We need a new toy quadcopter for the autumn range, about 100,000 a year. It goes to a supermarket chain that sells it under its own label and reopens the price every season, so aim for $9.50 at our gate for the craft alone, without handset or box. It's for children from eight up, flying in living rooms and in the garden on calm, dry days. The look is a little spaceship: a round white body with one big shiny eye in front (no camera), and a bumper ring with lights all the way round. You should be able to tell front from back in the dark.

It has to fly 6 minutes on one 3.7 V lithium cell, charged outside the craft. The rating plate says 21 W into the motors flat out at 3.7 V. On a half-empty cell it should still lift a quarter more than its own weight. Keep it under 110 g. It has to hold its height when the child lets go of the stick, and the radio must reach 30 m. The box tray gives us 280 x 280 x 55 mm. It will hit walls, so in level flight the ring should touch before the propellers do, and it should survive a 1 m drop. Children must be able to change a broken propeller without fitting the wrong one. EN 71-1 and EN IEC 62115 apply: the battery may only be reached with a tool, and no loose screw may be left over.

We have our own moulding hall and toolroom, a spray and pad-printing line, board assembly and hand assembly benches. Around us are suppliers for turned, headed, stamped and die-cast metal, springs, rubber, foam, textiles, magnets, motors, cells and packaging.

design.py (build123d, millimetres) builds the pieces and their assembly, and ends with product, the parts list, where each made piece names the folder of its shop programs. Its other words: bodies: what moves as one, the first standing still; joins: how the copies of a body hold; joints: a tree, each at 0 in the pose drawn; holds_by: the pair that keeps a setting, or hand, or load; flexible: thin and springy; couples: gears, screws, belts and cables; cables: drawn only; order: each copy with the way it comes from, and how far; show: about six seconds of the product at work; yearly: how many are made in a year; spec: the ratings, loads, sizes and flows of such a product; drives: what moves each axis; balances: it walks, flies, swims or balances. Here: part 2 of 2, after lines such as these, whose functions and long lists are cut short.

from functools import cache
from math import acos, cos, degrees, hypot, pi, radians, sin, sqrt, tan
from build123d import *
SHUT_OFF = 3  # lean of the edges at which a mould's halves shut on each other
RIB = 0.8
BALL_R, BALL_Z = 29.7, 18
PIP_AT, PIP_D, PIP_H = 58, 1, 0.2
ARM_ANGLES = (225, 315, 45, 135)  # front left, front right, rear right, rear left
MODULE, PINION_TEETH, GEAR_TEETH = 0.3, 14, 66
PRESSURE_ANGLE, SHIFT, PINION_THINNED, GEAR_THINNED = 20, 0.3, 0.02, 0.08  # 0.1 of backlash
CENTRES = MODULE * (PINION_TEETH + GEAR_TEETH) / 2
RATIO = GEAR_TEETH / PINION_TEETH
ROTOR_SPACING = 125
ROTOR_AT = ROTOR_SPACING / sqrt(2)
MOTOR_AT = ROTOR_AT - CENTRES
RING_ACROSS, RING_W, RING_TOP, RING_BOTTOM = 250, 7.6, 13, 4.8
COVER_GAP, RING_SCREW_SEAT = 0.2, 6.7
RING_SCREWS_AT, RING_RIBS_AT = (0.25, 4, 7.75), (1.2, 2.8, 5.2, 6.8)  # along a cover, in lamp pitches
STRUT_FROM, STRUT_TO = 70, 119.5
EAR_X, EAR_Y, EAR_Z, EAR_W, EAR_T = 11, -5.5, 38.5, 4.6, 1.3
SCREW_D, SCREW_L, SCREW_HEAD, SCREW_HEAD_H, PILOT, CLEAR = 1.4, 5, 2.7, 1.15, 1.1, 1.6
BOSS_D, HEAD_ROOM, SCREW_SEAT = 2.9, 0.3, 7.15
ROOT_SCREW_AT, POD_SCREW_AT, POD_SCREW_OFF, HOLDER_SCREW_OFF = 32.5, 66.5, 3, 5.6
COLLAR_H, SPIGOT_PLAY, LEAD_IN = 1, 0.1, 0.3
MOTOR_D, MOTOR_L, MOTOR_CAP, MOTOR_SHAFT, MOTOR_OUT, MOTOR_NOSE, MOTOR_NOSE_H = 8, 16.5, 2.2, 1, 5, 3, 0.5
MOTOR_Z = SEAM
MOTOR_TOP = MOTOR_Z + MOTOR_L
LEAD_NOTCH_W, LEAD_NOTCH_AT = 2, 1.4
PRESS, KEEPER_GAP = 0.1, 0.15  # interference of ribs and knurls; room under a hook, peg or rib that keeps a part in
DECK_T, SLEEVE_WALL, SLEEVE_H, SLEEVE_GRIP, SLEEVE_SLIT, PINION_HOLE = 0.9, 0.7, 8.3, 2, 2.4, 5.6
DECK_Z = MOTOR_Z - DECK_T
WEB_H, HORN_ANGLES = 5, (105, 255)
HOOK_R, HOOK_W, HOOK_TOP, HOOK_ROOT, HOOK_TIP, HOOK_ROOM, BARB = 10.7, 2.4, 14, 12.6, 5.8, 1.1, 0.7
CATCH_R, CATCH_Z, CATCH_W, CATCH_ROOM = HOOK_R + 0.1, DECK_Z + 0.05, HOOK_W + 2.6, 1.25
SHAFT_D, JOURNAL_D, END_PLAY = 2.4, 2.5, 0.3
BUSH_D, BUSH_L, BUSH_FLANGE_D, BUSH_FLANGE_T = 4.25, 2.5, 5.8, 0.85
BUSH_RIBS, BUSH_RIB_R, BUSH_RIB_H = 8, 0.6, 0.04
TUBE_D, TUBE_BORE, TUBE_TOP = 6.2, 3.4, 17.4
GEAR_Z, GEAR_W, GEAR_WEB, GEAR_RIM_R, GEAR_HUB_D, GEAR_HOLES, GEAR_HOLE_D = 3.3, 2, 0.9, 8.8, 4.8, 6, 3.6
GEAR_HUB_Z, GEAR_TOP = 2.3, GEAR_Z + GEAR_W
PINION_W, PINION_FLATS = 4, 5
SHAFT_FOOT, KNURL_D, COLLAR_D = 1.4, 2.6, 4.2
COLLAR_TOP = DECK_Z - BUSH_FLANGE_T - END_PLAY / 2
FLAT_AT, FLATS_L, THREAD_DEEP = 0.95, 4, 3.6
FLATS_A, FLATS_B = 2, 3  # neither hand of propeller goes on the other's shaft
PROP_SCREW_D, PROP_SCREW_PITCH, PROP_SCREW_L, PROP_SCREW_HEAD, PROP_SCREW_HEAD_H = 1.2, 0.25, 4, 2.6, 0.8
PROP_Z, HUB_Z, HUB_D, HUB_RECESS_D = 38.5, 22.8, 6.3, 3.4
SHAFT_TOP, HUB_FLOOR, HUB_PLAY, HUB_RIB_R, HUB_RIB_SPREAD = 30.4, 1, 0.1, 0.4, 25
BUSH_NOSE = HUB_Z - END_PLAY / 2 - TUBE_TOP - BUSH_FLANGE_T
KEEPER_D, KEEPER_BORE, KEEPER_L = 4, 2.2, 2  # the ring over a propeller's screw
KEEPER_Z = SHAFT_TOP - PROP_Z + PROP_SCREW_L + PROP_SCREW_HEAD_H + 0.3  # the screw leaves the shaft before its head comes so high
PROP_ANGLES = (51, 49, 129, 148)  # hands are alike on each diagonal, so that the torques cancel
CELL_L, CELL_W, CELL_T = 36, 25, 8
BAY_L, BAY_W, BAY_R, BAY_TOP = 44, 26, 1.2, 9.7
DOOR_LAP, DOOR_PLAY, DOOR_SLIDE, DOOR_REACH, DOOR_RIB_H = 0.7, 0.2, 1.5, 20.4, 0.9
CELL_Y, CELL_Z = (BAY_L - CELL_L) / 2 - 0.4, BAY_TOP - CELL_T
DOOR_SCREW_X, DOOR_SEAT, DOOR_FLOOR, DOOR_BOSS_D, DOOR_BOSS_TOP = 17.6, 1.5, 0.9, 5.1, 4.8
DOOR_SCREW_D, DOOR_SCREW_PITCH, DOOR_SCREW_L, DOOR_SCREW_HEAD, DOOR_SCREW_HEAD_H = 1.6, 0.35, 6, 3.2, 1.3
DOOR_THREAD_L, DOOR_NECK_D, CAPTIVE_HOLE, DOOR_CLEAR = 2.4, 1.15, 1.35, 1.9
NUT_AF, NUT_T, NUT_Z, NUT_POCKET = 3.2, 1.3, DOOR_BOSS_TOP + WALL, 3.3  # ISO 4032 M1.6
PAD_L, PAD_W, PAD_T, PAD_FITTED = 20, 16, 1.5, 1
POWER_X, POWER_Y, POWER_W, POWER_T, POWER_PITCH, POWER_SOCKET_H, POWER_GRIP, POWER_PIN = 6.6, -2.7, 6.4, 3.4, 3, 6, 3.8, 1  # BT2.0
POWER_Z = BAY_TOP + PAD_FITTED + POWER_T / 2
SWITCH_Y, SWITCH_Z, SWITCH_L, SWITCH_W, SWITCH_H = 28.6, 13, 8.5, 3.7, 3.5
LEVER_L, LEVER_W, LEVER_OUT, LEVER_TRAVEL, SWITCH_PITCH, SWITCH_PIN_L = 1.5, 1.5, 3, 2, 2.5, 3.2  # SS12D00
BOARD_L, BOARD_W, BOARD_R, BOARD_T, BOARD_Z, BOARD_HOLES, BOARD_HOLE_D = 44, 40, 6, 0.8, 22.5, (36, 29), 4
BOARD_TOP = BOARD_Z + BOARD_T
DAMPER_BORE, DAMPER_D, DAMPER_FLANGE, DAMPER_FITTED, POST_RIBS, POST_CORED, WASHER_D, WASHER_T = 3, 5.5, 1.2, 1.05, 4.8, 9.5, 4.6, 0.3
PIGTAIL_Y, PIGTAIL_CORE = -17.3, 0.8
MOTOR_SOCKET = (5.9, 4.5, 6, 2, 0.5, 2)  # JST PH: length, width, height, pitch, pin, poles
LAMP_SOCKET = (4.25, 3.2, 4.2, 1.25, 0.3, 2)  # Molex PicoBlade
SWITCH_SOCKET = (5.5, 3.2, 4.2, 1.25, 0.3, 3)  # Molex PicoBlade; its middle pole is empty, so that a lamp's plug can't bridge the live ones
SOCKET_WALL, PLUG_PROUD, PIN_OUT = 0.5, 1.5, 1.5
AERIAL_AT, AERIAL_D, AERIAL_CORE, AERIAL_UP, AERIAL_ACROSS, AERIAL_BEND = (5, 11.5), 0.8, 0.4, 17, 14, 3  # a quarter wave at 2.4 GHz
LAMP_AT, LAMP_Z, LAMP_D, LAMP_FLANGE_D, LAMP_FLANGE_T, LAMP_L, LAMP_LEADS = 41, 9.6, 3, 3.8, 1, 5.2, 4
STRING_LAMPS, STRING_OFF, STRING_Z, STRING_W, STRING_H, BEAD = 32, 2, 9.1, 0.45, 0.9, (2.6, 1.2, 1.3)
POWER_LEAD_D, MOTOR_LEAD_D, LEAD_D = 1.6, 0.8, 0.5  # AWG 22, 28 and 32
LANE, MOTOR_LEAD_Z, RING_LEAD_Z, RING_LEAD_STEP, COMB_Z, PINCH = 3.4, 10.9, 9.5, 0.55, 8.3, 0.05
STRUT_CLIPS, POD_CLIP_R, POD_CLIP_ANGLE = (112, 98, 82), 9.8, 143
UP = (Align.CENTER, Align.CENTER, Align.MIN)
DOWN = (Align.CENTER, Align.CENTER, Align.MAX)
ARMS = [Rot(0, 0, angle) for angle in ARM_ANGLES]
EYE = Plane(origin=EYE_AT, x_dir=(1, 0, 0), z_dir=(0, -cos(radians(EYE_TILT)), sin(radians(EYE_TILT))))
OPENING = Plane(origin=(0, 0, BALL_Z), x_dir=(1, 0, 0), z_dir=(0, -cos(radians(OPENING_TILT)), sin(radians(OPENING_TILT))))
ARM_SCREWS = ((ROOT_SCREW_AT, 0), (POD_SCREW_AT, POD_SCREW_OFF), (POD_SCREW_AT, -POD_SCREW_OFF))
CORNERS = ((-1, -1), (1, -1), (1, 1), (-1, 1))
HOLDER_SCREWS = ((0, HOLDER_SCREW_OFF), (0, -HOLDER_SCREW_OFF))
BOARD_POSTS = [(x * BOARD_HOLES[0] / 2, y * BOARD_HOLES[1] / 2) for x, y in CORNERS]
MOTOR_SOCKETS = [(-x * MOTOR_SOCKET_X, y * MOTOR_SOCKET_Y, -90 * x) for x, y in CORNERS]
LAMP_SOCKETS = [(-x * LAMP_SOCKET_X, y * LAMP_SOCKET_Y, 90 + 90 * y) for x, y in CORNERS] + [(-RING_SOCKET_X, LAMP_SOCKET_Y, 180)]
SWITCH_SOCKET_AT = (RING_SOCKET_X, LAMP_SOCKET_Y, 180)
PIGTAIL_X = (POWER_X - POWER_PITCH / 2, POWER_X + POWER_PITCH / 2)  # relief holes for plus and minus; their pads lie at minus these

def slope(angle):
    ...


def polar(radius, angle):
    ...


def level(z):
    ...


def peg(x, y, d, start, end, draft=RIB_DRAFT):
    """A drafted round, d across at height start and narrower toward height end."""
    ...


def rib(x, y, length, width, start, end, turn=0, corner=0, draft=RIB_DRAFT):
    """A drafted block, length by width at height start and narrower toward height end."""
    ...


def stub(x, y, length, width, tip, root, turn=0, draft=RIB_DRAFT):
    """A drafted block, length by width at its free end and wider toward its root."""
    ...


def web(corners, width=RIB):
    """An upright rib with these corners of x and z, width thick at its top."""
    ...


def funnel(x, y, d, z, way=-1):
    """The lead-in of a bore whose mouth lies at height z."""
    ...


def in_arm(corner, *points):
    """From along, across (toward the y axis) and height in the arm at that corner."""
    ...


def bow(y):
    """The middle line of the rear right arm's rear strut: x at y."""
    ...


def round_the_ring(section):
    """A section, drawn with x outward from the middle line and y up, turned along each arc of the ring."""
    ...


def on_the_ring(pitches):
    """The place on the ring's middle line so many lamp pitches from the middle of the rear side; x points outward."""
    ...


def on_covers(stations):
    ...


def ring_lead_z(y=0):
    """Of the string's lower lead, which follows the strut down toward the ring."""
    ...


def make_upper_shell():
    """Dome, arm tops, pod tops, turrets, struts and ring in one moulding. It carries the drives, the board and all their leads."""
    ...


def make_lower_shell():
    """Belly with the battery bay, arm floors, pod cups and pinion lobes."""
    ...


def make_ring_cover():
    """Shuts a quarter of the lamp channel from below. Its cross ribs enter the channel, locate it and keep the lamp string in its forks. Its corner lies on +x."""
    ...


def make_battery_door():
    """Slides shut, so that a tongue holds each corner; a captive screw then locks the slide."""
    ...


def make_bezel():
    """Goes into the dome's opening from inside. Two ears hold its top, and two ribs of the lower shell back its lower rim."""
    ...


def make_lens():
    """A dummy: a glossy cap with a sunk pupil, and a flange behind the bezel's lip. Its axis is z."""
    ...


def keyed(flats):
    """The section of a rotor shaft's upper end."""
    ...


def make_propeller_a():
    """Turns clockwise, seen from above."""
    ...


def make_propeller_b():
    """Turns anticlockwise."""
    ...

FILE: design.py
@cache
def make_screw_keeper():
    """Pressed into a propeller's hub above its screw. The driver passes it and the screw's head doesn't, so that both come off together."""
    with BuildPart() as keeper:
        Cylinder(KEEPER_D / 2, KEEPER_L, align=UP)
        chamfer(keeper.edges().filter_by(GeomType.CIRCLE), 0.1)
        Hole(KEEPER_BORE / 2)
    return keeper.part


def hook_back(z):
    """The inner face of the hook's stem, which leans in toward its root."""
    return HOOK_R - RIB - (z - DECK_Z) * slope(SHUT_OFF)


def hook_room():
    """Between the hook and its web; the mould's core rises through it."""
    return stub(hook_back(HOOK_ROOT) - HOOK_ROOM / 2, 0, HOOK_ROOM, HOOK_W + 0.6, HOOK_ROOT, HOOK_TIP, draft=SHUT_OFF)


@cache
def make_motor_holder():
    """Keeps motor and rotor shaft at their centre distance. Two screws fix it in the pod's top, and its hook holds the cup shut.
    The rotor's axis is z, and the motor lies toward -x."""
    sleeve, collar, stem = MOTOR_D + 2 * SLEEVE_WALL + 0.1, BOSS_D + 2 * (SPIGOT_PLAY + RIB), hook_back(HOOK_ROOT)
    with BuildPart() as holder:
        with BuildSketch(level(DECK_Z)):
            with Locations((-CENTRES, 0)):
                Circle(sleeve / 2)
            SlotCenterToCenter(2 * HOLDER_SCREW_OFF, collar, rotation=90)
            Rectangle(CENTRES, TUBE_D - 1, align=(Align.MAX, Align.CENTER))
        extrude(amount=DECK_T)
        add([peg(0, 0, TUBE_D, DECK_Z, TUBE_TOP, 0.8), peg(-CENTRES, 0, sleeve, MOTOR_Z, MOTOR_Z + SLEEVE_H, 0.7)])
        add(rib((sleeve / 2 - CENTRES - TUBE_D / 2) / 2, 0, CENTRES - (sleeve + TUBE_D) / 2 + 1, RIB, MOTOR_Z, MOTOR_Z + WEB_H))
        # Collars take the ends of the pod's two bosses, which locates and clocks the holder
        add(rib(0, 0, collar - 2, 2 * HOLDER_SCREW_OFF, MOTOR_Z, MOTOR_Z + COLLAR_H))
        for x, y in HOLDER_SCREWS:
            add(peg(x, y, collar, MOTOR_Z, MOTOR_Z + COLLAR_H))
            add([peg(x, y, BOSS_D + SPIGOT_PLAY + 0.05, MOTOR_Z + COLLAR_H, MOTOR_Z), funnel(x, y, BOSS_D + SPIGOT_PLAY, MOTOR_Z + COLLAR_H), peg(x, y, CLEAR + 0.05, MOTOR_Z, DECK_Z)], mode=Mode.SUBTRACT)
        # The hook hangs from a web, so that it springs inward
        add(web([(TUBE_D / 2 - 0.6, DECK_Z), (stem + 0.2, DECK_Z), (stem + 0.2, HOOK_TOP), (TUBE_D / 2 - 0.6, HOOK_TOP)]))
        add(web([(stem, HOOK_TIP), (HOOK_R - 0.1, HOOK_TIP), (CATCH_R + BARB, DECK_Z - 0.2), (CATCH_R + BARB, DECK_Z), (HOOK_R, DECK_Z), (hook_back(HOOK_TOP) + RIB, HOOK_TOP), (stem, HOOK_TOP)], HOOK_W - 0.15))
        add(hook_room(), mode=Mode.SUBTRACT)
        # Split sleeve: the can is pressed in down to the deck, and its leads pass the slit
        add(peg(-CENTRES, 0, MOTOR_D + 0.12, MOTOR_Z + SLEEVE_H, MOTOR_Z + SLEEVE_GRIP, 0.7), mode=Mode.SUBTRACT)
        with Locations((-CENTRES, 0, MOTOR_Z)):
            Cylinder((MOTOR_D - PRESS) / 2, SLEEVE_GRIP, align=UP, mode=Mode.SUBTRACT)
            Cylinder(PINION_HOLE / 2, DECK_T, align=DOWN, mode=Mode.SUBTRACT)
        add(rib(-CENTRES - MOTOR_D / 2, 0, 3, SLEEVE_SLIT + 0.2, MOTOR_Z + SLEEVE_H, MOTOR_Z), mode=Mode.SUBTRACT)
        # A seat for a bush at each end of the tube
        add(peg(0, 0, TUBE_BORE, TUBE_TOP, DECK_Z), mode=Mode.SUBTRACT)
        with Locations((0, 0, DECK_Z), (0, 0, TUBE_TOP - BUSH_L - 0.2)):
            Cylinder((BUSH_D - PRESS) / 2, BUSH_L + 0.2, align=UP, mode=Mode.SUBTRACT)
    return holder.part


def bush(nose):
    """Flange on z = 0, a shank with crush ribs below it, and a nose above it. The shaft's collar or the propeller's hub keeps it in."""
    with BuildPart() as piece:
        with BuildSketch():
            Circle(BUSH_D / 2 - BUSH_RIB_H)
            with PolarLocations(BUSH_D / 2 - BUSH_RIB_R, BUSH_RIBS):
                Circle(BUSH_RIB_R)
        extrude(amount=-BUSH_L)
        with BuildSketch(Plane.XZ):  # lead-in
            Polygon((BUSH_D / 2 - 0.2, -BUSH_L), (BUSH_D / 2 + 0.1, -BUSH_L), (BUSH_D / 2 + 0.1, 0.6 - BUSH_L), align=None)
        revolve(axis=Axis.Z, mode=Mode.SUBTRACT)
        Cylinder(BUSH_FLANGE_D / 2, BUSH_FLANGE_T, align=UP)
        if nose:
            add(peg(0, 0, BUSH_D, BUSH_FLANGE_T, BUSH_FLANGE_T + nose))
            chamfer(piece.edges().sort_by(Axis.Z)[-1], 0.2)
            add(peg(0, 0, JOURNAL_D + 0.1, BUSH_FLANGE_T + nose, 0.4, 0.55), mode=Mode.SUBTRACT)
        Hole(JOURNAL_D / 2)
    return piece.part


@cache
def make_upper_bush():
    return bush(BUSH_NOSE)


@cache
def make_lower_bush():
    return bush(0)


def toothed(teeth, shift, thinned):
    """The outline of an involute spur gear, with a tooth on +x."""
    pitch = MODULE * teeth / 2
    base, tip, root = pitch * cos(radians(PRESSURE_ANGLE)), pitch + MODULE * (1 + shift), pitch - MODULE * (1.25 - shift)
    involute = lambda r: tan(acos(base / r)) - acos(base / r)
    thick = MODULE * (pi / 2 + 2 * shift * slope(PRESSURE_ANGLE)) - thinned
    half = lambda r: degrees(thick / (2 * pitch) + involute(pitch) - involute(max(r, base)))
    radii = (root, (root + tip) / 2, tip)
    with BuildSketch() as outline:
        with BuildLine():
            for k in range(teeth):
                middle = 360 * k / teeth
                rise = ThreePointArc(*(polar(r, middle - half(r)) for r in radii))
                fall = ThreePointArc(*(polar(r, middle + half(r)) for r in radii[::-1]))
                Line(rise @ 1, fall @ 0)
                Line(fall @ 1, polar(root, middle + 360 / teeth - half(root)))
        make_face()
    return outline.sketch


@cache
def make_spur_gear():
    with BuildPart() as gear:
        extrude(level(GEAR_Z) * toothed(GEAR_TEETH, -SHIFT, GEAR_THINNED), amount=GEAR_W, dir=(0, 0, 1))
        with Locations((0, 0, GEAR_Z - (GEAR_W + GEAR_WEB) / 2), (0, 0, GEAR_Z + (GEAR_W + GEAR_WEB) / 2)):
            Cylinder(GEAR_RIM_R, GEAR_W, align=UP, mode=Mode.SUBTRACT)
        with Locations((0, 0, GEAR_HUB_Z)):
            Cylinder(GEAR_HUB_D / 2, GEAR_TOP - GEAR_HUB_Z, align=UP)
        with PolarLocations((GEAR_RIM_R + GEAR_HUB_D / 2) / 2, GEAR_HOLES):
            Hole(GEAR_HOLE_D / 2)
        Hole((KNURL_D - PRESS) / 2)
        add(funnel(0, 0, KNURL_D - 2 * PRESS, GEAR_TOP), mode=Mode.SUBTRACT)
    return gear.part


@cache
def make_pinion():
    with BuildPart() as pinion:
        extrude(toothed(PINION_TEETH, SHIFT, PINION_THINNED), amount=PINION_W, dir=(0, 0, 1))
        with BuildSketch():  # the bore's flats crush on the motor's shaft, and its corners take what gives way
            RegularPolygon((MOTOR_SHAFT - PRESS) / 2, PINION_FLATS, major_radius=False)
        extrude(amount=PINION_W, mode=Mode.SUBTRACT)
        with Locations((0, 0, PINION_W)):
            Cone(MOTOR_SHAFT / 2 - 0.1, MOTOR_SHAFT / 2 + 0.15, 0.3, align=DOWN, mode=Mode.SUBTRACT)
    return pinion.part


def rotor_shaft(flats):
    """A collar over the gear carries the lift into the lower bush, steel on acetal. A knurl takes the gear's torque, and flats drive the propeller."""
    with BuildPart() as shaft:
        with Locations((0, 0, SHAFT_FOOT)):
            Cylinder(SHAFT_D / 2, SHAFT_TOP - FLATS_L - SHAFT_FOOT, align=UP)
        chamfer(shaft.edges().sort_by(Axis.Z)[0], 0.15)
        with Locations((0, 0, GEAR_TOP)):
            Cylinder(COLLAR_D / 2, COLLAR_TOP - GEAR_TOP, align=UP)
            Cylinder(KNURL_D / 2, GEAR_TOP - GEAR_HUB_Z, align=DOWN)
        extrude(level(SHAFT_TOP - FLATS_L) * keyed(flats), amount=FLATS_L)
        chamfer(shaft.faces().sort_by(Axis.Z)[-1].edges().filter_by(GeomType.CIRCLE), 0.15)
        with Locations((0, 0, SHAFT_TOP)):
            Hole(PROP_SCREW_D / 2, THREAD_DEEP)
            Hole((PROP_SCREW_D - PROP_SCREW_PITCH) / 2, THREAD_DEEP + 3 * PROP_SCREW_PITCH)
    return shaft.part


@cache
def make_rotor_shaft():
    return rotor_shaft(FLATS_A)


@cache
def make_rotor_shaft_b():
    return rotor_shaft(FLATS_B)


def socket_pins(x, y, turn, pitch, poles):
    return [Vector(x, y) + polar((k - (poles - 1) / 2) * pitch, turn) for k in range(poles)]


@cache
def make_flight_board():
    with BuildPart() as board:
        with BuildSketch():
            RectangleRounded(BOARD_L, BOARD_W, BOARD_R)
        extrude(amount=BOARD_T)
        with Locations(*BOARD_POSTS):
            Hole(BOARD_HOLE_D / 2)
        for places, (*_, pitch, pin, poles) in ((MOTOR_SOCKETS, MOTOR_SOCKET), (LAMP_SOCKETS, LAMP_SOCKET), ([SWITCH_SOCKET_AT], SWITCH_SOCKET)):
            with Locations(*[at for place in places for at in socket_pins(*place, pitch, poles)]):
                Hole(pin / 2 + 0.12)
        with Locations(*[(x, PIGTAIL_Y) for x in PIGTAIL_X]):  # the pigtail is threaded through these before it is soldered, as its strain relief
            Hole(POWER_LEAD_D / 2 + 0.05)
        with Locations(*[(-x, PIGTAIL_Y) for x in PIGTAIL_X]):
            Hole(PIGTAIL_CORE / 2 + 0.1)
        with Locations(AERIAL_AT):
            Hole(AERIAL_CORE / 2 + 0.1)
    return board.part


def make_battery_pad():
    """Foam. One is squeezed between the cell and the door, and one between the cell and its stowed plugs."""
    with BuildPart() as pad:
        with BuildSketch():
            RectangleRounded(PAD_L, PAD_W, 2)
        extrude(amount=PAD_T)
    return pad.part


# Bought parts

def pan_screw(d, length, head, high, point):
    with BuildPart() as screw:
        Cylinder(head / 2, high, align=UP)
        fillet(screw.edges().sort_by(Axis.Z)[-1], high / 2)
        Cylinder(d / 2, length, align=DOWN)
        chamfer(screw.edges().sort_by(Axis.Z)[0], point)
        with Locations((0, 0, high)), PolarLocations(0, 2, 0, 180):
            Box(head / 2, head / 8, high, mode=Mode.SUBTRACT)
    return screw.part


def make_screw():
    return pan_screw(SCREW_D, SCREW_L, SCREW_HEAD, SCREW_HEAD_H, 0.5)


def make_propeller_screw():
    return pan_screw(PROP_SCREW_D, PROP_SCREW_L, PROP_SCREW_HEAD, PROP_SCREW_HEAD_H, 0.15)


def make_door_screw():
    """Captive: necked under its head."""
    with BuildPart() as screw:
        add(pan_screw(DOOR_SCREW_D, DOOR_SCREW_L, DOOR_SCREW_HEAD, DOOR_SCREW_HEAD_H, 0.2))
        with BuildSketch():
            Circle(DOOR_SCREW_D)
            Circle(DOOR_NECK_D / 2, mode=Mode.SUBTRACT)
        extrude(amount=DOOR_THREAD_L - DOOR_SCREW_L, mode=Mode.SUBTRACT)
    return screw.part


def make_door_nut():
    with BuildPart() as nut:
        with BuildSketch():
            RegularPolygon(NUT_AF / 2, 6, major_radius=False)
        extrude(amount=NUT_T)
        Hole(DOOR_SCREW_D / 2)
    return nut.part


def make_board_screw():
    with BuildPart() as screw:
        add(make_screw())
        Cylinder(WASHER_D / 2, WASHER_T, align=UP)
    return screw.part


def make_board_damper():
    """A soft grommet, with the board's middle plane on z = 0."""
    with BuildPart() as damper:
        with Locations((0, 0, BOARD_T / 2), (0, 0, -BOARD_T / 2 - DAMPER_FLANGE)):
            Cylinder(DAMPER_D / 2, DAMPER_FLANGE, align=UP)
        fillet(damper.edges().filter_by(GeomType.CIRCLE), 0.4)
        Cylinder(BOARD_HOLE_D / 2, BOARD_T)
        Hole(DAMPER_BORE / 2)
    return damper.part


def make_motor_can():
    """Its front face lies on z = 0, and the shaft points down."""
    with BuildPart() as body:
        Cylinder(MOTOR_D / 2, MOTOR_L - MOTOR_CAP, align=UP)
        fillet(body.edges().sort_by(Axis.Z)[0], 0.4)
        Cylinder(MOTOR_NOSE / 2, MOTOR_NOSE_H, align=DOWN)
        with Locations((0, 0, -MOTOR_NOSE_H)):
            Cylinder(MOTOR_SHAFT / 2 + 0.02, MOTOR_L - MOTOR_CAP, align=UP, mode=Mode.SUBTRACT)
    return body.part


def make_motor_cap():
    """The brush cap; the leads leave by its notch."""
    with BuildPart() as cap:
        with Locations((0, 0, MOTOR_L)):
            Cylinder(MOTOR_D / 2, MOTOR_CAP, align=DOWN)
        fillet(cap.edges().sort_by(Axis.Z)[-1], 0.5)
        with Locations((-LEAD_NOTCH_AT, 0, MOTOR_L)):
            Box(MOTOR_D, LEAD_NOTCH_W, MOTOR_CAP - 0.2, align=(Align.MAX, Align.CENTER, Align.MAX), mode=Mode.SUBTRACT)
    return cap.part


def make_motor_shaft():
    with BuildPart() as shaft:
        with Locations((0, 0, -MOTOR_OUT)):
            Cylinder(MOTOR_SHAFT / 2, MOTOR_OUT + MOTOR_L - MOTOR_CAP - MOTOR_NOSE_H - 0.05, align=UP)
        chamfer(shaft.edges().sort_by(Axis.Z)[0], 0.1)
    return shaft.part


def make_battery():
    with BuildPart() as cell:
        Box(CELL_W, CELL_L, CELL_T, align=UP)
        fillet(cell.edges().filter_by(Axis.Y), 2)
        fillet(cell.faces().sort_by(Axis.Y)[-1].edges(), 1)
    return cell.part


def socket(length, width, height, pitch, pin, poles, grip=0):
    """A shrouded header that stands on z = 0, with a key slot in its front wall. Below it are its pins, or a grip over the ends of its leads."""
    with BuildPart() as header:
        Box(length, width, height, align=UP)
        with Locations((0, 0, height)):
            Box(length - 2 * SOCKET_WALL, width - 2 * SOCKET_WALL, height - 1.2, align=DOWN, mode=Mode.SUBTRACT)
            with Locations((0, -width / 2)):
                Box(1.1, 2 * SOCKET_WALL + 0.2, height - 1.2, align=DOWN, mode=Mode.SUBTRACT)
        with GridLocations(pitch, 0, poles, 1), Locations((0, 0, -BOARD_T - PIN_OUT)):
            Cylinder(pin / 2, BOARD_T + PIN_OUT + height - 1, align=UP)
        if grip:
            Box(length, width, grip, align=DOWN)
    return header.part


def plug(length, width, height, pitch, pin, poles, proud=PLUG_PROUD):
    """The keyed housing for that header, as it sits in it."""
    with BuildPart() as housing:
        with Locations((0, 0, 1.2)):
            Box(length - 2 * SOCKET_WALL, width - 2 * SOCKET_WALL, height - 1.2, align=UP)
            with Locations((0, SOCKET_WALL - width / 2)):
                Box(1, 2 * SOCKET_WALL, height - 1.2, align=UP)
            with GridLocations(pitch, 0, poles, 1):
                Cylinder(pin / 2, height - 2, align=UP, mode=Mode.SUBTRACT)
        with Locations((0, 0, height)):
            Box(length, width, proud, align=UP)
    return housing.part


def make_motor_socket():
    return socket(*MOTOR_SOCKET)


def make_motor_plug():
    return plug(*MOTOR_SOCKET)


def make_lamp_socket():
    return socket(*LAMP_SOCKET)


def make_lamp_plug():
    return plug(*LAMP_SOCKET)


def make_switch_socket():
    return socket(*SWITCH_SOCKET)


def make_switch_plug():
    return plug(*SWITCH_SOCKET)


def make_battery_socket():
    return socket(POWER_W, POWER_T, POWER_SOCKET_H, POWER_PITCH, POWER_PIN, 2, POWER_GRIP)


def make_battery_plug():
    return plug(POWER_W, POWER_T, POWER_SOCKET_H, POWER_PITCH, POWER_PIN, 2, POWER_GRIP)


def make_switch_body():
    """Its lever face lies on z = 0, and its pins point along +z."""
    with BuildPart() as body:
        Box(SWITCH_W, SWITCH_L, SWITCH_H, align=UP)
        Box(LEVER_W + 0.2, LEVER_L + LEVER_TRAVEL, 1, align=UP, mode=Mode.SUBTRACT)
        with Locations((0, 0, SWITCH_H)), GridLocations(0, SWITCH_PITCH, 1, 3):
            Box(0.4, 0.6, SWITCH_PIN_L, align=UP)
    return body.part


def make_switch_lever():
    with BuildPart() as lever:
        with Locations((0, -LEVER_TRAVEL / 2, -LEVER_OUT)):
            Box(LEVER_W, LEVER_L, LEVER_OUT + 0.95, align=UP)
    return lever.part


def make_aerial():
    """Solid hook-up wire, stripped where it stands in the board and bent over under the dome."""
    with BuildPart() as aerial:
        with BuildLine(Plane.XZ):
            FilletPolyline((0, 0), (0, AERIAL_UP), (-AERIAL_ACROSS, AERIAL_UP), radius=AERIAL_BEND)
        with BuildSketch():
            Circle(AERIAL_D / 2)
        sweep()
        Cylinder(AERIAL_CORE / 2, BOARD_T + PIN_OUT, align=DOWN)
    return aerial.part


def make_arm_lamp():
    """A 3 mm LED, its flange on z = 0."""
    with BuildPart() as lamp:
        Cylinder(LAMP_D / 2, LAMP_L, align=UP)
        fillet(lamp.edges().sort_by(Axis.Z)[-1], LAMP_D / 2 - 0.1)
        Cylinder(LAMP_FLANGE_D / 2, LAMP_FLANGE_T, align=UP)
        with GridLocations(0, 2.54, 1, 2):
            Box(0.5, 0.5, LAMP_LEADS, align=DOWN)
    return lamp.part


@cache
def make_lamp_string():
    """Twin enamelled wire with chip LEDs in drops of resin, evenly round the ring."""
    with BuildSketch() as section:
        with Locations((STRING_OFF, STRING_H / 2)):
            Rectangle(STRING_W, STRING_H)
    with BuildPart() as bead:
        Box(*BEAD, rotation=(0, 0, 90))
        fillet(bead.edges().filter_by(Axis.Y), 0.4)
    with BuildPart() as string:
        add(round_the_ring(section.face()))
        with Locations(*[on_the_ring(k + 0.5) * Pos(STRING_OFF, 0, STRING_H / 2) for k in range(STRING_LAMPS)]):
            add(bead.part)
    return string.part


# Wiring

def wire(d, finish, *points):
    """A lead through these corners, each bent to a little over three diameters."""
    points, radius = [Vector(p) for p in points], 3.15 * d
    ways = [(b - a).normalized() for a, b in zip(points, points[1:])]
    stations = [(points[0], ways[0])]
    for corner, before, after in zip(points[1:], ways, ways[1:]):
        reach = radius * slope(before.get_angle(after) / 2)
        stations += [(corner - before * reach, before), (corner + after * reach, after)]
    stations.append((points[-1], ways[-1]))
    stations = [s for s, last in zip(stations, [None, *stations]) if last is None or (s[0] - last[0]).length > 0.1]
    return {"d": d, "finish": finish, "through": [["frame", [round(v, 3) for v in at], [round(v, 4) for v in way]] for at, way in stations]}


def plug_pins(place, size):
    """Where leads enter the plug in that socket of the board."""
    _, _, height, pitch, _, poles = size
    return [(BOARD * Pos(pin.X, pin.Y, BOARD_T + height + PLUG_PROUD)).position for pin in socket_pins(*place, pitch, poles)]


def into_plug(way, pin):
    """On from the end of that way, level, and up into a plug."""
    return [*way, (pin.X, pin.Y, way[-1][2]), pin]

def wiring():
    leads, root = [], BALL_R - 3.7
    for k, corner in enumerate(CORNERS):
        colours = ("red", "blue") if k % 2 else ("black", "white")  # inner pin first; red and white are plus, on pin 1
        for n, (colour, pin) in enumerate(zip(colours, sorted(plug_pins(MOTOR_SOCKETS[k], MOTOR_SOCKET), key=lambda p: abs(p.Y)))):
            pair, beside, high = MOTOR_LEAD_D * (n - 0.5), MOTOR_AT - MOTOR_D / 2 - 0.6, MOTOR_TOP - 0.3
            way = in_arm(corner, (MOTOR_AT - LEAD_NOTCH_AT, pair, high), (beside, pair, high), (beside, pair, MOTOR_LEAD_Z), (POD_SCREW_AT - 1.8 - pair / 3, pair, MOTOR_LEAD_Z),
                         (PIP_AT + 2 - pair / 3, pair - LANE, MOTOR_LEAD_Z), (root - pair, pair - LANE, MOTOR_LEAD_Z))
            leads.append(wire(MOTOR_LEAD_D, colour + " pvc", *into_plug(way, pin)))
        poles = zip(("black", "red"), plug_pins(LAMP_SOCKETS[k], LAMP_SOCKET))  # red is the anode's lead, on pin 1; the lamp lies so that its leads don't cross
        for side, (colour, pin) in zip((-1, 1), sorted(poles, key=lambda pole: -abs(pole[1].X))):
            tip = LAMP_AT - LAMP_LEADS
            way = in_arm(corner, (tip, side * 1.27, LAMP_Z), (tip - 0.8, side * 1.27, LAMP_Z), (ROOT_SCREW_AT + 1.5, side * 2.1, LAMP_Z), (ROOT_SCREW_AT - 3, side * 2.1, LAMP_Z), (root, side * 2.1, BAY_TOP + 2.4))
            leads.append(wire(LEAD_D, colour + " pvc", *into_plug(way, pin)))
    for n, (colour, pin) in enumerate(zip(("black", "red"), plug_pins(LAMP_SOCKETS[4], LAMP_SOCKET))):  # through the rear right arm and its rear strut
        up, past = RING_LEAD_STEP * n, MOTOR_D / 2 + 1.08
        z, ends = RING_LEAD_Z + up, [y + way for y in STRUT_CLIPS for way in (1, -1)]
        strut_way = [(bow(STRUT_TO), STRUT_TO + 0.3 + STRING_OFF, STRING_Z + 0.2 + up), *((bow(y), y, ring_lead_z(y) + up) for y in (*ends, STRUT_FROM + 1.5))]
        pod_way = [(ROTOR_AT + at.X, at.Y, z) for at in (polar(POD_CLIP_R + 0.05, POD_CLIP_ANGLE + turn) for turn in (-36, -6, 6))]
        way = in_arm((1, 1), *pod_way, (MOTOR_AT - 2, past, z), (POD_SCREW_AT - 2, past - 0.1, z), (PIP_AT + 2, LANE, z), (ROOT_SCREW_AT - 3 + up / 2, LANE, z), (root + 1.5 + up / 2, LANE, BAY_TOP + 1.5 + up))
        leads.append(wire(LEAD_D, colour + " pvc", *strut_way, *into_plug(way, pin)))
    for n, pin in enumerate(plug_pins(SWITCH_SOCKET_AT, SWITCH_SOCKET)[::-2]):  # common and left pin: it is on with the lever to the left
        x, tip = -n * SWITCH_PITCH, SWITCH_Y - SWITCH_H - SWITCH_PIN_L
        leads.append(wire(LEAD_D, "red pvc", *into_plug([(x, tip, SWITCH_Z), (x, tip - 1, SWITCH_Z)], pin)))
    for n, (colour, x) in enumerate(zip(("red", "black"), PIGTAIL_X)):
        # The pigtail loops over the board, down through its relief holes and round the pocket; unfolded, it brings the plugs 20 out of the belly
        loop, turn, rear = BOARD_TOP + 5.2 + 2 * n, POWER_Y + POWER_GRIP + 5.2 + POWER_PITCH * n, POWER_Y + POWER_GRIP
        leads.append(wire(POWER_LEAD_D, colour + " silicone", (x, PIGTAIL_Y, BOARD_TOP), (x, PIGTAIL_Y, loop), (-x, PIGTAIL_Y, loop), (-x, PIGTAIL_Y, POWER_Z), (-x, turn, POWER_Z), (x, turn, POWER_Z), (x, rear, POWER_Z)))
        front, tab = CELL_Y - CELL_L / 2, (x - POWER_X, CELL_Z + POWER_LEAD_D)
        leads.append(wire(POWER_LEAD_D, colour + " silicone", (tab[0], front, tab[1]), (tab[0], front - 5.3, tab[1]), (x, front - 5.3, POWER_Z), (x, POWER_Y - POWER_SOCKET_H - POWER_GRIP, POWER_Z)))
    return leads


ROTORS = [Location((x * ROTOR_SPACING / 2, y * ROTOR_SPACING / 2, 0), (0, 0, angle)) for (x, y), angle in zip(CORNERS, ARM_ANGLES)]
SHAFTS = [Location(place.position, (0, 0, angle)) for place, angle in zip(ROTORS, PROP_ANGLES)]
MOTORS = [place * Pos(-CENTRES, 0, MOTOR_Z) for place in ROTORS]
BOARD = Location((0, 0, BOARD_TOP), (0, 180, 0))
SWITCH = Plane((0, SWITCH_Y, SWITCH_Z), x_dir=(0, 0, 1), z_dir=(0, -1, 0)).location
POWER = Location((POWER_X, POWER_Y, POWER_Z), (90, 0, 0))
FLIP = Rot(180, 0, 0)

if __name__ == "__main__":
    screw, propeller_screw, damper, lamp = make_screw(), make_propeller_screw(), make_board_damper(), make_arm_lamp()
    board_screw, motor_can, motor_cap, motor_shaft = make_board_screw(), make_motor_can(), make_motor_cap(), make_motor_shaft()
    motor_socket, motor_plug, lamp_socket, lamp_plug = make_motor_socket(), make_motor_plug(), make_lamp_socket(), make_lamp_plug()
    on_board = lambda x, y, turn: BOARD * Location((x, y, BOARD_T), (0, 0, turn))
    assembly = Compound(children=[
        Location() * make_lower_shell(),  # Lower shell-1
        Location() * make_upper_shell(),  # Upper shell-1
        *[place * make_ring_cover() for place in ARMS],  # Ring cover
        Location() * make_bezel(),  # Bezel-1
        EYE.location * make_lens(),  # Lens-1
        Location() * make_battery_door(),  # Battery door-1
        *[place * make_motor_holder() for place in ROTORS],  # Motor holder
        *[place * Pos(0, 0, TUBE_TOP) * make_upper_bush() for place in ROTORS],  # Upper bush
        *[place * Pos(0, 0, DECK_Z) * FLIP * make_lower_bush() for place in ROTORS],  # Lower bush
        *[place * motor_can for place in MOTORS],  # Motor can
        *[place * motor_cap for place in MOTORS],  # Motor cap
        *[place * motor_shaft for place in MOTORS],  # Motor shaft
        *[place * Location((0, 0, -MOTOR_OUT), (0, 0, 180 / PINION_TEETH)) * make_pinion() for place in MOTORS],  # Pinion
        *[place * make_spur_gear() for place in ROTORS],  # Spur gear
        *[place * make_rotor_shaft() for place in SHAFTS[1::2]],  # Rotor shaft
        *[place * make_rotor_shaft_b() for place in SHAFTS[::2]],  # Rotor shaft B
        *[place * Pos(0, 0, PROP_Z) * make_propeller_a() for place in SHAFTS[1::2]],  # Propeller A
        *[place * Pos(0, 0, PROP_Z) * make_propeller_b() for place in SHAFTS[::2]],  # Propeller B
        *[place * Pos(0, 0, SHAFT_TOP + HUB_FLOOR) * propeller_screw for place in SHAFTS],  # Propeller screw
        *[place * Pos(0, 0, PROP_Z + KEEPER_Z) * make_screw_keeper() for place in SHAFTS],  # Screw keeper
        BOARD * make_flight_board(),  # Flight board-1
        *[Pos(x, y, BOARD_Z + BOARD_T / 2) * damper for x, y in BOARD_POSTS],  # Board damper
        *[Pos(x, y, BOARD_Z - DAMPER_FITTED) * FLIP * board_screw for x, y in BOARD_POSTS],  # Board screw
        *[on_board(*at) * motor_socket for at in MOTOR_SOCKETS],  # Motor socket
        *[on_board(*at) * motor_plug for at in MOTOR_SOCKETS],  # Motor plug
        *[on_board(*at) * lamp_socket for at in LAMP_SOCKETS],  # Signal socket
        *[on_board(*at) * lamp_plug for at in LAMP_SOCKETS],  # Signal plug
        on_board(*SWITCH_SOCKET_AT) * make_switch_socket(),  # Switch socket-1
        on_board(*SWITCH_SOCKET_AT) * make_switch_plug(),  # Switch plug-1
        BOARD * Pos(*AERIAL_AT) * FLIP * make_aerial(),  # Aerial-1
        POWER * make_battery_socket(),  # Battery socket-1
        POWER * make_battery_plug(),  # Battery plug-1
        Pos(0, CELL_Y, CELL_Z) * make_battery(),  # Battery-1
        *[Pos(0, y, z) * make_battery_pad() for y, z in ((CELL_Y, CELL_Z - PAD_T), (POWER_Y - POWER_SOCKET_H / 2, BAY_TOP))],  # Battery pad
        SWITCH * make_switch_body(),  # Switch body-1
        SWITCH * make_switch_lever(),  # Switch lever-1
        *[place * Location((LAMP_AT, 0, LAMP_Z), (0, 90, 0)) * lamp for place in ARMS[:2]],  # Blue lamp
        *[place * Location((LAMP_AT, 0, LAMP_Z), (0, 90, 0)) * lamp for place in ARMS[2:]],  # Red lamp
        Pos(0, 0, STRING_Z) * make_lamp_string(),  # Lamp string-1
        *[place * Pos(x, y, SCREW_SEAT) * FLIP * screw for place in ARMS for x, y in ARM_SCREWS],  # Shell screw
        *[place * Pos(x, y, DECK_Z) * FLIP * screw for place in ROTORS for x, y in HOLDER_SCREWS],  # Holder screw
        *[place * Pos(0, 0, RING_SCREW_SEAT) * FLIP * screw for place in on_covers(RING_SCREWS_AT)],  # Ring screw
        *[Pos(x * EAR_X, EAR_Y, EAR_Z - EAR_T) * FLIP * screw for x in (1, -1)],  # Bezel screw
        Pos(DOOR_SCREW_X, 0, NUT_Z) * make_door_nut(),  # Door nut-1
        Pos(DOOR_SCREW_X, 0, DOOR_SEAT) * FLIP * make_door_screw(),  # Door screw-1
    ])

PLACES = ("front left", "front right", "rear right", "rear left")
PROPELLERS = ("Propeller B-1", "Propeller A-1", "Propeller B-2", "Propeller A-2")
ROTOR_SHAFTS = ("Rotor shaft B-1", "Rotor shaft-1", "Rotor shaft B-2", "Rotor shaft-2")
FOUR = range(1, 5)
ABOVE, BELOW = [0, 0, 1], [0, 0, -1]
MOTOR = "coreless motor 8 x 16.5, shaft 1, 3.7 V, 50000 rpm, 2 A, with leads"  # two are timed for each sense of turning
SLIDE_SWITCH = "slide switch SS12D00, SPDT, 8.5 x 3.7, 2 mm travel, lever 3, 0.5 A"
TAPPING = {"bought": f"TAPPING {SCREW_D}x{SCREW_L}"}
WHITE = "#f4f1f6 plastic"


def copies(name, count):
    return [f"{name}-{k + 1}" for k in range(count)]


def put(names, way, travel):
    return {"put": [names] if isinstance(names, str) else names, "from": list(way), "travel": travel}


def drive_unit(k):
    return [
        {"group": f"motor {k}", "steps": [{"put": [f"Motor can-{k}", f"Motor cap-{k}", f"Motor shaft-{k}"]}, put(f"Pinion-{k}", BELOW, 8)]},
        {"group": f"drive {k}", "steps": [{"put": [f"Motor holder-{k}"]}, put(f"Upper bush-{k}", ABOVE, 6), put(f"Lower bush-{k}", BELOW, 6), put(f"@motor {k}", ABOVE, 18)]},
        put(f"@drive {k}", BELOW, 22),
        put([f"Holder screw-{2 * k - 1}", f"Holder screw-{2 * k}"], BELOW, 10),
        {"group": f"geared shaft {k}", "steps": [{"put": [ROTOR_SHAFTS[k - 1]]}, put(f"Spur gear-{k}", BELOW, 6)]},
        put(f"@geared shaft {k}", BELOW, 28),
    ]


product = {
    "name": "Toy quadcopter with a lighted bumper ring",
    "yearly": 100000,
    "balances": True,
    "pieces": {
        "Upper shell": {"folder": "upper_shell", "material": "PP", "finish": WHITE},
        "Lower shell": {"folder": "lower_shell", "material": "PP", "finish": WHITE},
        "Ring cover": {"folder": "ring_cover", "material": "PP", "finish": WHITE},
        "Battery door": {"folder": "battery_door", "material": "PP", "finish": WHITE},
        "Bezel": {"folder": "bezel", "material": "ABS", "finish": "#1477e6 paint"},
        "Lens": {"folder": "lens", "material": "PC", "finish": "#0b0b0e plastic"},
        "Motor holder": {"folder": "motor_holder", "material": "PA6", "finish": "white plastic"},
        "Upper bush": {"folder": "upper_bush", "material": "acetal (POM)", "finish": "white plastic"},
        "Lower bush": {"folder": "lower_bush", "material": "acetal (POM)", "finish": "white plastic"},
        "Pinion": {"folder": "pinion", "material": "PA6", "finish": "white plastic"},
        "Spur gear": {"folder": "spur_gear", "material": "acetal (POM)", "finish": "white plastic"},
        "Rotor shaft": {"folder": "rotor_shaft", "material": "cold-heading steel C10C", "finish": "nickel"},
        "Rotor shaft B": {"folder": "rotor_shaft_b", "material": "cold-heading steel C10C", "finish": "nickel"},
        "Propeller A": {"folder": "propeller_a", "material": "PP", "finish": "#242226 plastic"},
        "Propeller B": {"folder": "propeller_b", "material": "PP", "finish": "#242226 plastic"},
        "Screw keeper": {"folder": "screw_keeper", "material": "acetal (POM)", "finish": "black plastic"},
        "Flight board": {"folder": "flight_board", "material": "FR4", "finish": "green"},
        "Battery pad": {"folder": "battery_pad", "material": "foam", "finish": "black foam"},
        "Motor can": {"bought": MOTOR, "material": "steel, nickel plated", "finish": "nickel", "grams": 3.85},
        "Motor cap": {"bought": MOTOR, "material": "PA6", "finish": "yellow plastic", "grams": 0.2},
        "Motor shaft": {"bought": MOTOR, "material": "stainless steel", "finish": "steel", "grams": 0.15},
        "Battery": {"bought": "lithium polymer pouch cell 802535, 3.7 V, 600 mAh, 25 C, with leads, and a protection board that reads its own thermistor", "material": "foil pouch, lithium polymer", "finish": "silver foil", "grams": 14.5},
        "Battery socket": {"bought": "BT2.0 socket on a pigtail of AWG 22, 2 poles, 9 A", "material": "PA6", "finish": "white plastic", "grams": 0.25},
        "Battery plug": {"bought": "BT2.0 plug, 2 poles, 9 A", "material": "PA6", "finish": "white plastic", "grams": 0.25},
        "Motor socket": {"bought": "JST PH header B2B-PH-K, 2 poles, 2 A", "material": "PA6", "finish": "white plastic", "grams": 0.11},
        "Motor plug": {"bought": "JST PH plug PHR-2, 2 poles, 2 A", "material": "PA6", "finish": "white plastic", "grams": 0.1},
        "Signal socket": {"bought": "PicoBlade header 53047-0210, 2 poles, 1 A", "material": "PA6", "finish": "white plastic", "grams": 0.05},
        "Signal plug": {"bought": "PicoBlade plug 51021-0200, 2 poles, 1 A", "material": "PA6", "finish": "white plastic", "grams": 0.04},
        "Switch socket": {"bought": "PicoBlade header 53047-0310, 3 poles, 1 A", "material": "PA6", "finish": "white plastic", "grams": 0.07},
        "Switch plug": {"bought": "PicoBlade plug 51021-0300, 3 poles, 1 A", "material": "PA6", "finish": "white plastic", "grams": 0.05},
        "Aerial": {"bought": "wire aerial 2.4 GHz, 31 mm of insulated solid wire 0.4", "material": "tinned copper", "finish": "grey plastic", "grams": 0.05},
        "Switch body": {"bought": SLIDE_SWITCH, "material": "zinc steel", "finish": "zinc steel", "grams": 0.24},
        "Switch lever": {"bought": SLIDE_SWITCH, "material": "pom", "finish": "black plastic", "grams": 0.03},
        "Blue lamp": {"bought": "LED 3", "finish": "blue"},
        "Red lamp": {"bought": "LED 3", "finish": "red"},
        "Lamp string": {"bought": "LED wire string, 32 blue chip LEDs, 3 V 0.3 W", "material": "enamelled copper wire and resin", "finish": "#7fa8ff plastic", "grams": 1.2, "flexible": True},
        "Board damper": {"bought": "damping grommet for flight boards, 4 mm hole, bore 3, silicone 30 Shore A", "material": "silicone", "finish": "black rubber", "grams": 0.05, "flexible": True},
        "Board screw": {"bought": f"washer head tapping screw {SCREW_D} x {SCREW_L}, cross recess", "material": "steel", "finish": "zinc steel", "grams": 0.12,
                        "threads": [{"male": True, "d": SCREW_D, "pitch": -0.63, "from": [0, 0, 0], "to": [0, 0, -SCREW_L]}]},
        "Shell screw": TAPPING,
        "Holder screw": TAPPING,
        "Ring screw": TAPPING,
        "Bezel screw": TAPPING,
        "Door nut": {"bought": f"ISO4032 M{DOOR_SCREW_D}"},
        "Door screw": {"bought": f"captive pan head screw M{DOOR_SCREW_D} x {DOOR_SCREW_L}, necked, cross recess", "material": "steel", "finish": "zinc steel", "grams": 0.13,
                       "threads": [{"male": True, "d": DOOR_SCREW_D, "pitch": DOOR_SCREW_PITCH, "from": [0, 0, DOOR_THREAD_L - DOOR_SCREW_L], "to": [0, 0, -DOOR_SCREW_L]}]},
        "Propeller screw": {"bought": "pan head screw M1.2 x 4, cross recess, with locking patch", "material": "steel", "finish": "blackened steel", "grams": 0.06,
                            "threads": [{"male": True, "d": PROP_SCREW_D, "pitch": PROP_SCREW_PITCH, "from": [0, 0, 0], "to": [0, 0, -PROP_SCREW_L]}]},
    },
    "bodies": {
        "frame": ["Lower shell-1"],
        **{f"{name} rotor": [ROTOR_SHAFTS[k - 1], f"Spur gear-{k}", PROPELLERS[k - 1], f"Propeller screw-{k}", f"Screw keeper-{k}"] for k, name in zip(FOUR, PLACES)},
        **{f"{name} armature": [f"Motor shaft-{k}", f"Pinion-{k}"] for k, name in zip(FOUR, PLACES)},
        "switch lever": ["Switch lever-1"],
    },
    "joins": [
        *[[f"{a}-{k}", f"{b}-{k}", "press"] for k in FOUR for a, b in (("Upper bush", "Motor holder"), ("Lower bush", "Motor holder"), ("Motor can", "Motor holder"), ("Pinion", "Motor shaft"))],
        *[[f"Spur gear-{k}", ROTOR_SHAFTS[k - 1], "press"] for k in FOUR],
        *[[f"Screw keeper-{k}", PROPELLERS[k - 1], "press"] for k in FOUR],
        *[[name, "Flight board-1", "solder"] for name in (*copies("Motor socket", 4), *copies("Signal socket", 5), "Switch socket-1", "Aerial-1")],
        # The plugs are held by their contacts and friction catches, and pull out by hand
        *[[f"{kind} plug-{k + 1}", f"{kind} socket-{k + 1}", "press"] for kind, count in (("Motor", 4), ("Signal", 5), ("Switch", 1), ("Battery", 1)) for k in range(count)],
        ["Lens-1", "Bezel-1", "glue"],
        *[[name, "Battery-1", "glue"] for name in copies("Battery pad", 2)],  # self-adhesive
        ["Door nut-1", "Lower shell-1", "press"],
        *[[f"Motor holder-{k}", "Lower shell-1", "snap"] for k in FOUR],
    ],
    "joints": [
        *[{"name": f"{name} rotor", "type": "hinge", "on": "frame", "moves": f"{name} rotor", "at": list(place.position + Vector(0, 0, TUBE_TOP)), "axis": ABOVE} for name, place in zip(PLACES, ROTORS)],
        *[{"name": f"{name} motor", "type": "hinge", "on": "frame", "moves": f"{name} armature", "at": list(place.position), "axis": ABOVE} for name, place in zip(PLACES, MOTORS)],
        {"name": "power switch", "type": "slide", "on": "frame", "moves": "switch lever", "at": list(SWITCH.position), "axis": [-1, 0, 0], "range": [0, LEVER_TRAVEL], "holds_by": ["Switch lever-1", "Switch body-1"]},
    ],
    "couples": [{"follows": f"{name} motor", "drive": f"{name} rotor", "ratio": -RATIO, "between": [f"Pinion-{k}", f"Spur gear-{k}"]} for k, name in zip(FOUR, PLACES)],
    # A motor of 0.61 ohm gives 0.69 mN m an ampere above 0.15 A, and the gear stage passes 85% of it. A propeller gives 37 g for 4.4 mN m at 6800 rpm.
    # Hover: 5580 rpm at the rotor, 3 mN m, 1.2 A at 78% duty. Full throttle, with 0.06 ohm in cell, leads and plug, 0.004 in the rail's MOSFET and 0.04 in each switch and shunt:
    # 6540 rpm, 1.65 A and 137 g in all from a half-charged cell (3.7 V), 1.4 times the weight; 1.9 A and 160 g from a full one.
    "drives": [{"joint": f"{name} rotor", "by": [f"Motor can-{k}", f"Motor shaft-{k}"], "rated": 0.003, "peak": 0.0048, "speed": 39400, "brake": False} for k, name in zip(FOUR, PLACES)],
    # Battery rail, 3.7 V from the cell by the BT2.0 plug and its pigtail, 3.8 A in hover, 6.8 A at full throttle and 8 A at most: feeds, through a 4 milliohm MOSFET that the slide switch turns on and off, the four motors by their PH plugs (2 A each),
    #   each switched on its low side by a 5 A MOSFET with a pull-down resistor, a freewheel diode and a 10 milliohm shunt. An amplifier makes 0.5 V an ampere of it; the controller reads that in every pulse,
    #   holds the motor to 1.9 A by its duty, and stops all four when one draws its stall current (5 A) for 0.2 s, or for 0.5 s more than twice what a turning motor would at the same voltage. The cell's protection board cuts off a short.
    # Switched rail, 3.7 V, 0.2 A, by the slide switch and its three-pole plug, which fits no other socket: feeds the regulator, the four arm lamps (10 mA each) and the ring's string (100 mA at most),
    #   each by its plug and a resistor. With the switch off the motors' rail is cut and all gates lie low, and the motors stand.
    # Logic rail, 3.0 V, 40 mA, from the regulator: controller, inertial sensor and barometer (I2C), the shunts' amplifiers, and radio with its wire aerial, all on the board.
    # There is no brake, encoder or stop button. The cell is charged outside the craft.
    # Each pair of leads ends in its plug, which comes with its motor, lamp, switch, cell or board; the order lists it as a step of its own
    "cables": wiring(),
    # The upper shell lies on its back until the shells are shut: each drive, lead and plug goes in from the open side, and the lower shell carries no lead.
    "order": [
        {"put": ["Upper shell-1"]},
        {"group": "eye", "steps": [{"put": ["Bezel-1"]}, put("Lens-1", -EYE.z_dir, 6)]},
        {"put": ["@eye"], "path": [list(OPENING.z_dir * -3), [0, 0, -45]]},
        put(copies("Bezel screw", 2), BELOW, 40),
        *[step for k in FOUR for step in drive_unit(k)],
        put(copies("Blue lamp", 2) + copies("Red lamp", 2), BELOW, 8),
        put(["Switch body-1", "Switch lever-1"], BELOW, 10),
        put("Lamp string-1", BELOW, 6),
        *[put(name, BELOW, 8) for name in copies("Ring cover", 4)],
        put(copies("Ring screw", 12), BELOW, 10),
        {"group": "board", "steps": [{"put": ["Flight board-1"]}, put(copies("Motor socket", 4) + copies("Signal socket", 5) + ["Switch socket-1"], BELOW, 6), put("Aerial-1", ABOVE, 6), put(copies("Board damper", 4), ABOVE, 6)]},
        put("@board", BELOW, 36),
        put(copies("Board screw", 4), BELOW, 22),
        put(copies("Motor plug", 4) + copies("Signal plug", 5) + ["Switch plug-1"], BELOW, 16),
        {"group": "bottom", "steps": [{"put": ["Lower shell-1"]}, put("Door nut-1", ABOVE, 14)]},
        put("@bottom", BELOW, 20),
        put(copies("Shell screw", 12), BELOW, 14),
        put(list(PROPELLERS), ABOVE, 28),
        put(copies("Propeller screw", 4), ABOVE, 14),
        put(copies("Screw keeper", 4), ABOVE, 14),
        {"group": "plugs", "steps": [{"put": ["Battery socket-1"]}, put("Battery plug-1", [0, -1, 0], 8)]},
        put("@plugs", BELOW, 16),
        {"group": "cell", "steps": [{"put": ["Battery-1"]}, put("Battery pad-1", BELOW, 4), put("Battery pad-2", ABOVE, 4)]},
        put("@cell", BELOW, 14),
        {"put": ["Battery door-1"], "path": [[DOOR_SLIDE, 0, 0], [0, 0, -8]]},
        put("Door screw-1", BELOW, 10),
    ],
    "show": [
        {"move": {"power switch": LEVER_TRAVEL}, "seconds": 0.4},
        {"light": True, "seconds": 0.6},
        {"move": {f"{name} rotor": 360 * (-1) ** k for k, name in enumerate(PLACES)}, "seconds": 1.5},
        {"move": {f"{name} rotor": 2520 * (-1) ** k for k, name in enumerate(PLACES)}, "seconds": 2.2, "steady": True},
        {"move": {f"{name} rotor": (4320, -3600)[k % 2] for k, name in enumerate(PLACES)}, "seconds": 1.5, "steady": True},  # one diagonal runs faster, to yaw
    ],
    "spec": {"size": [RING_ACROSS, RING_ACROSS, BALL_Z + BALL_R], "grams": 88, "volts": 3.7, "watts": 21, "run_hours": 0.1},
}
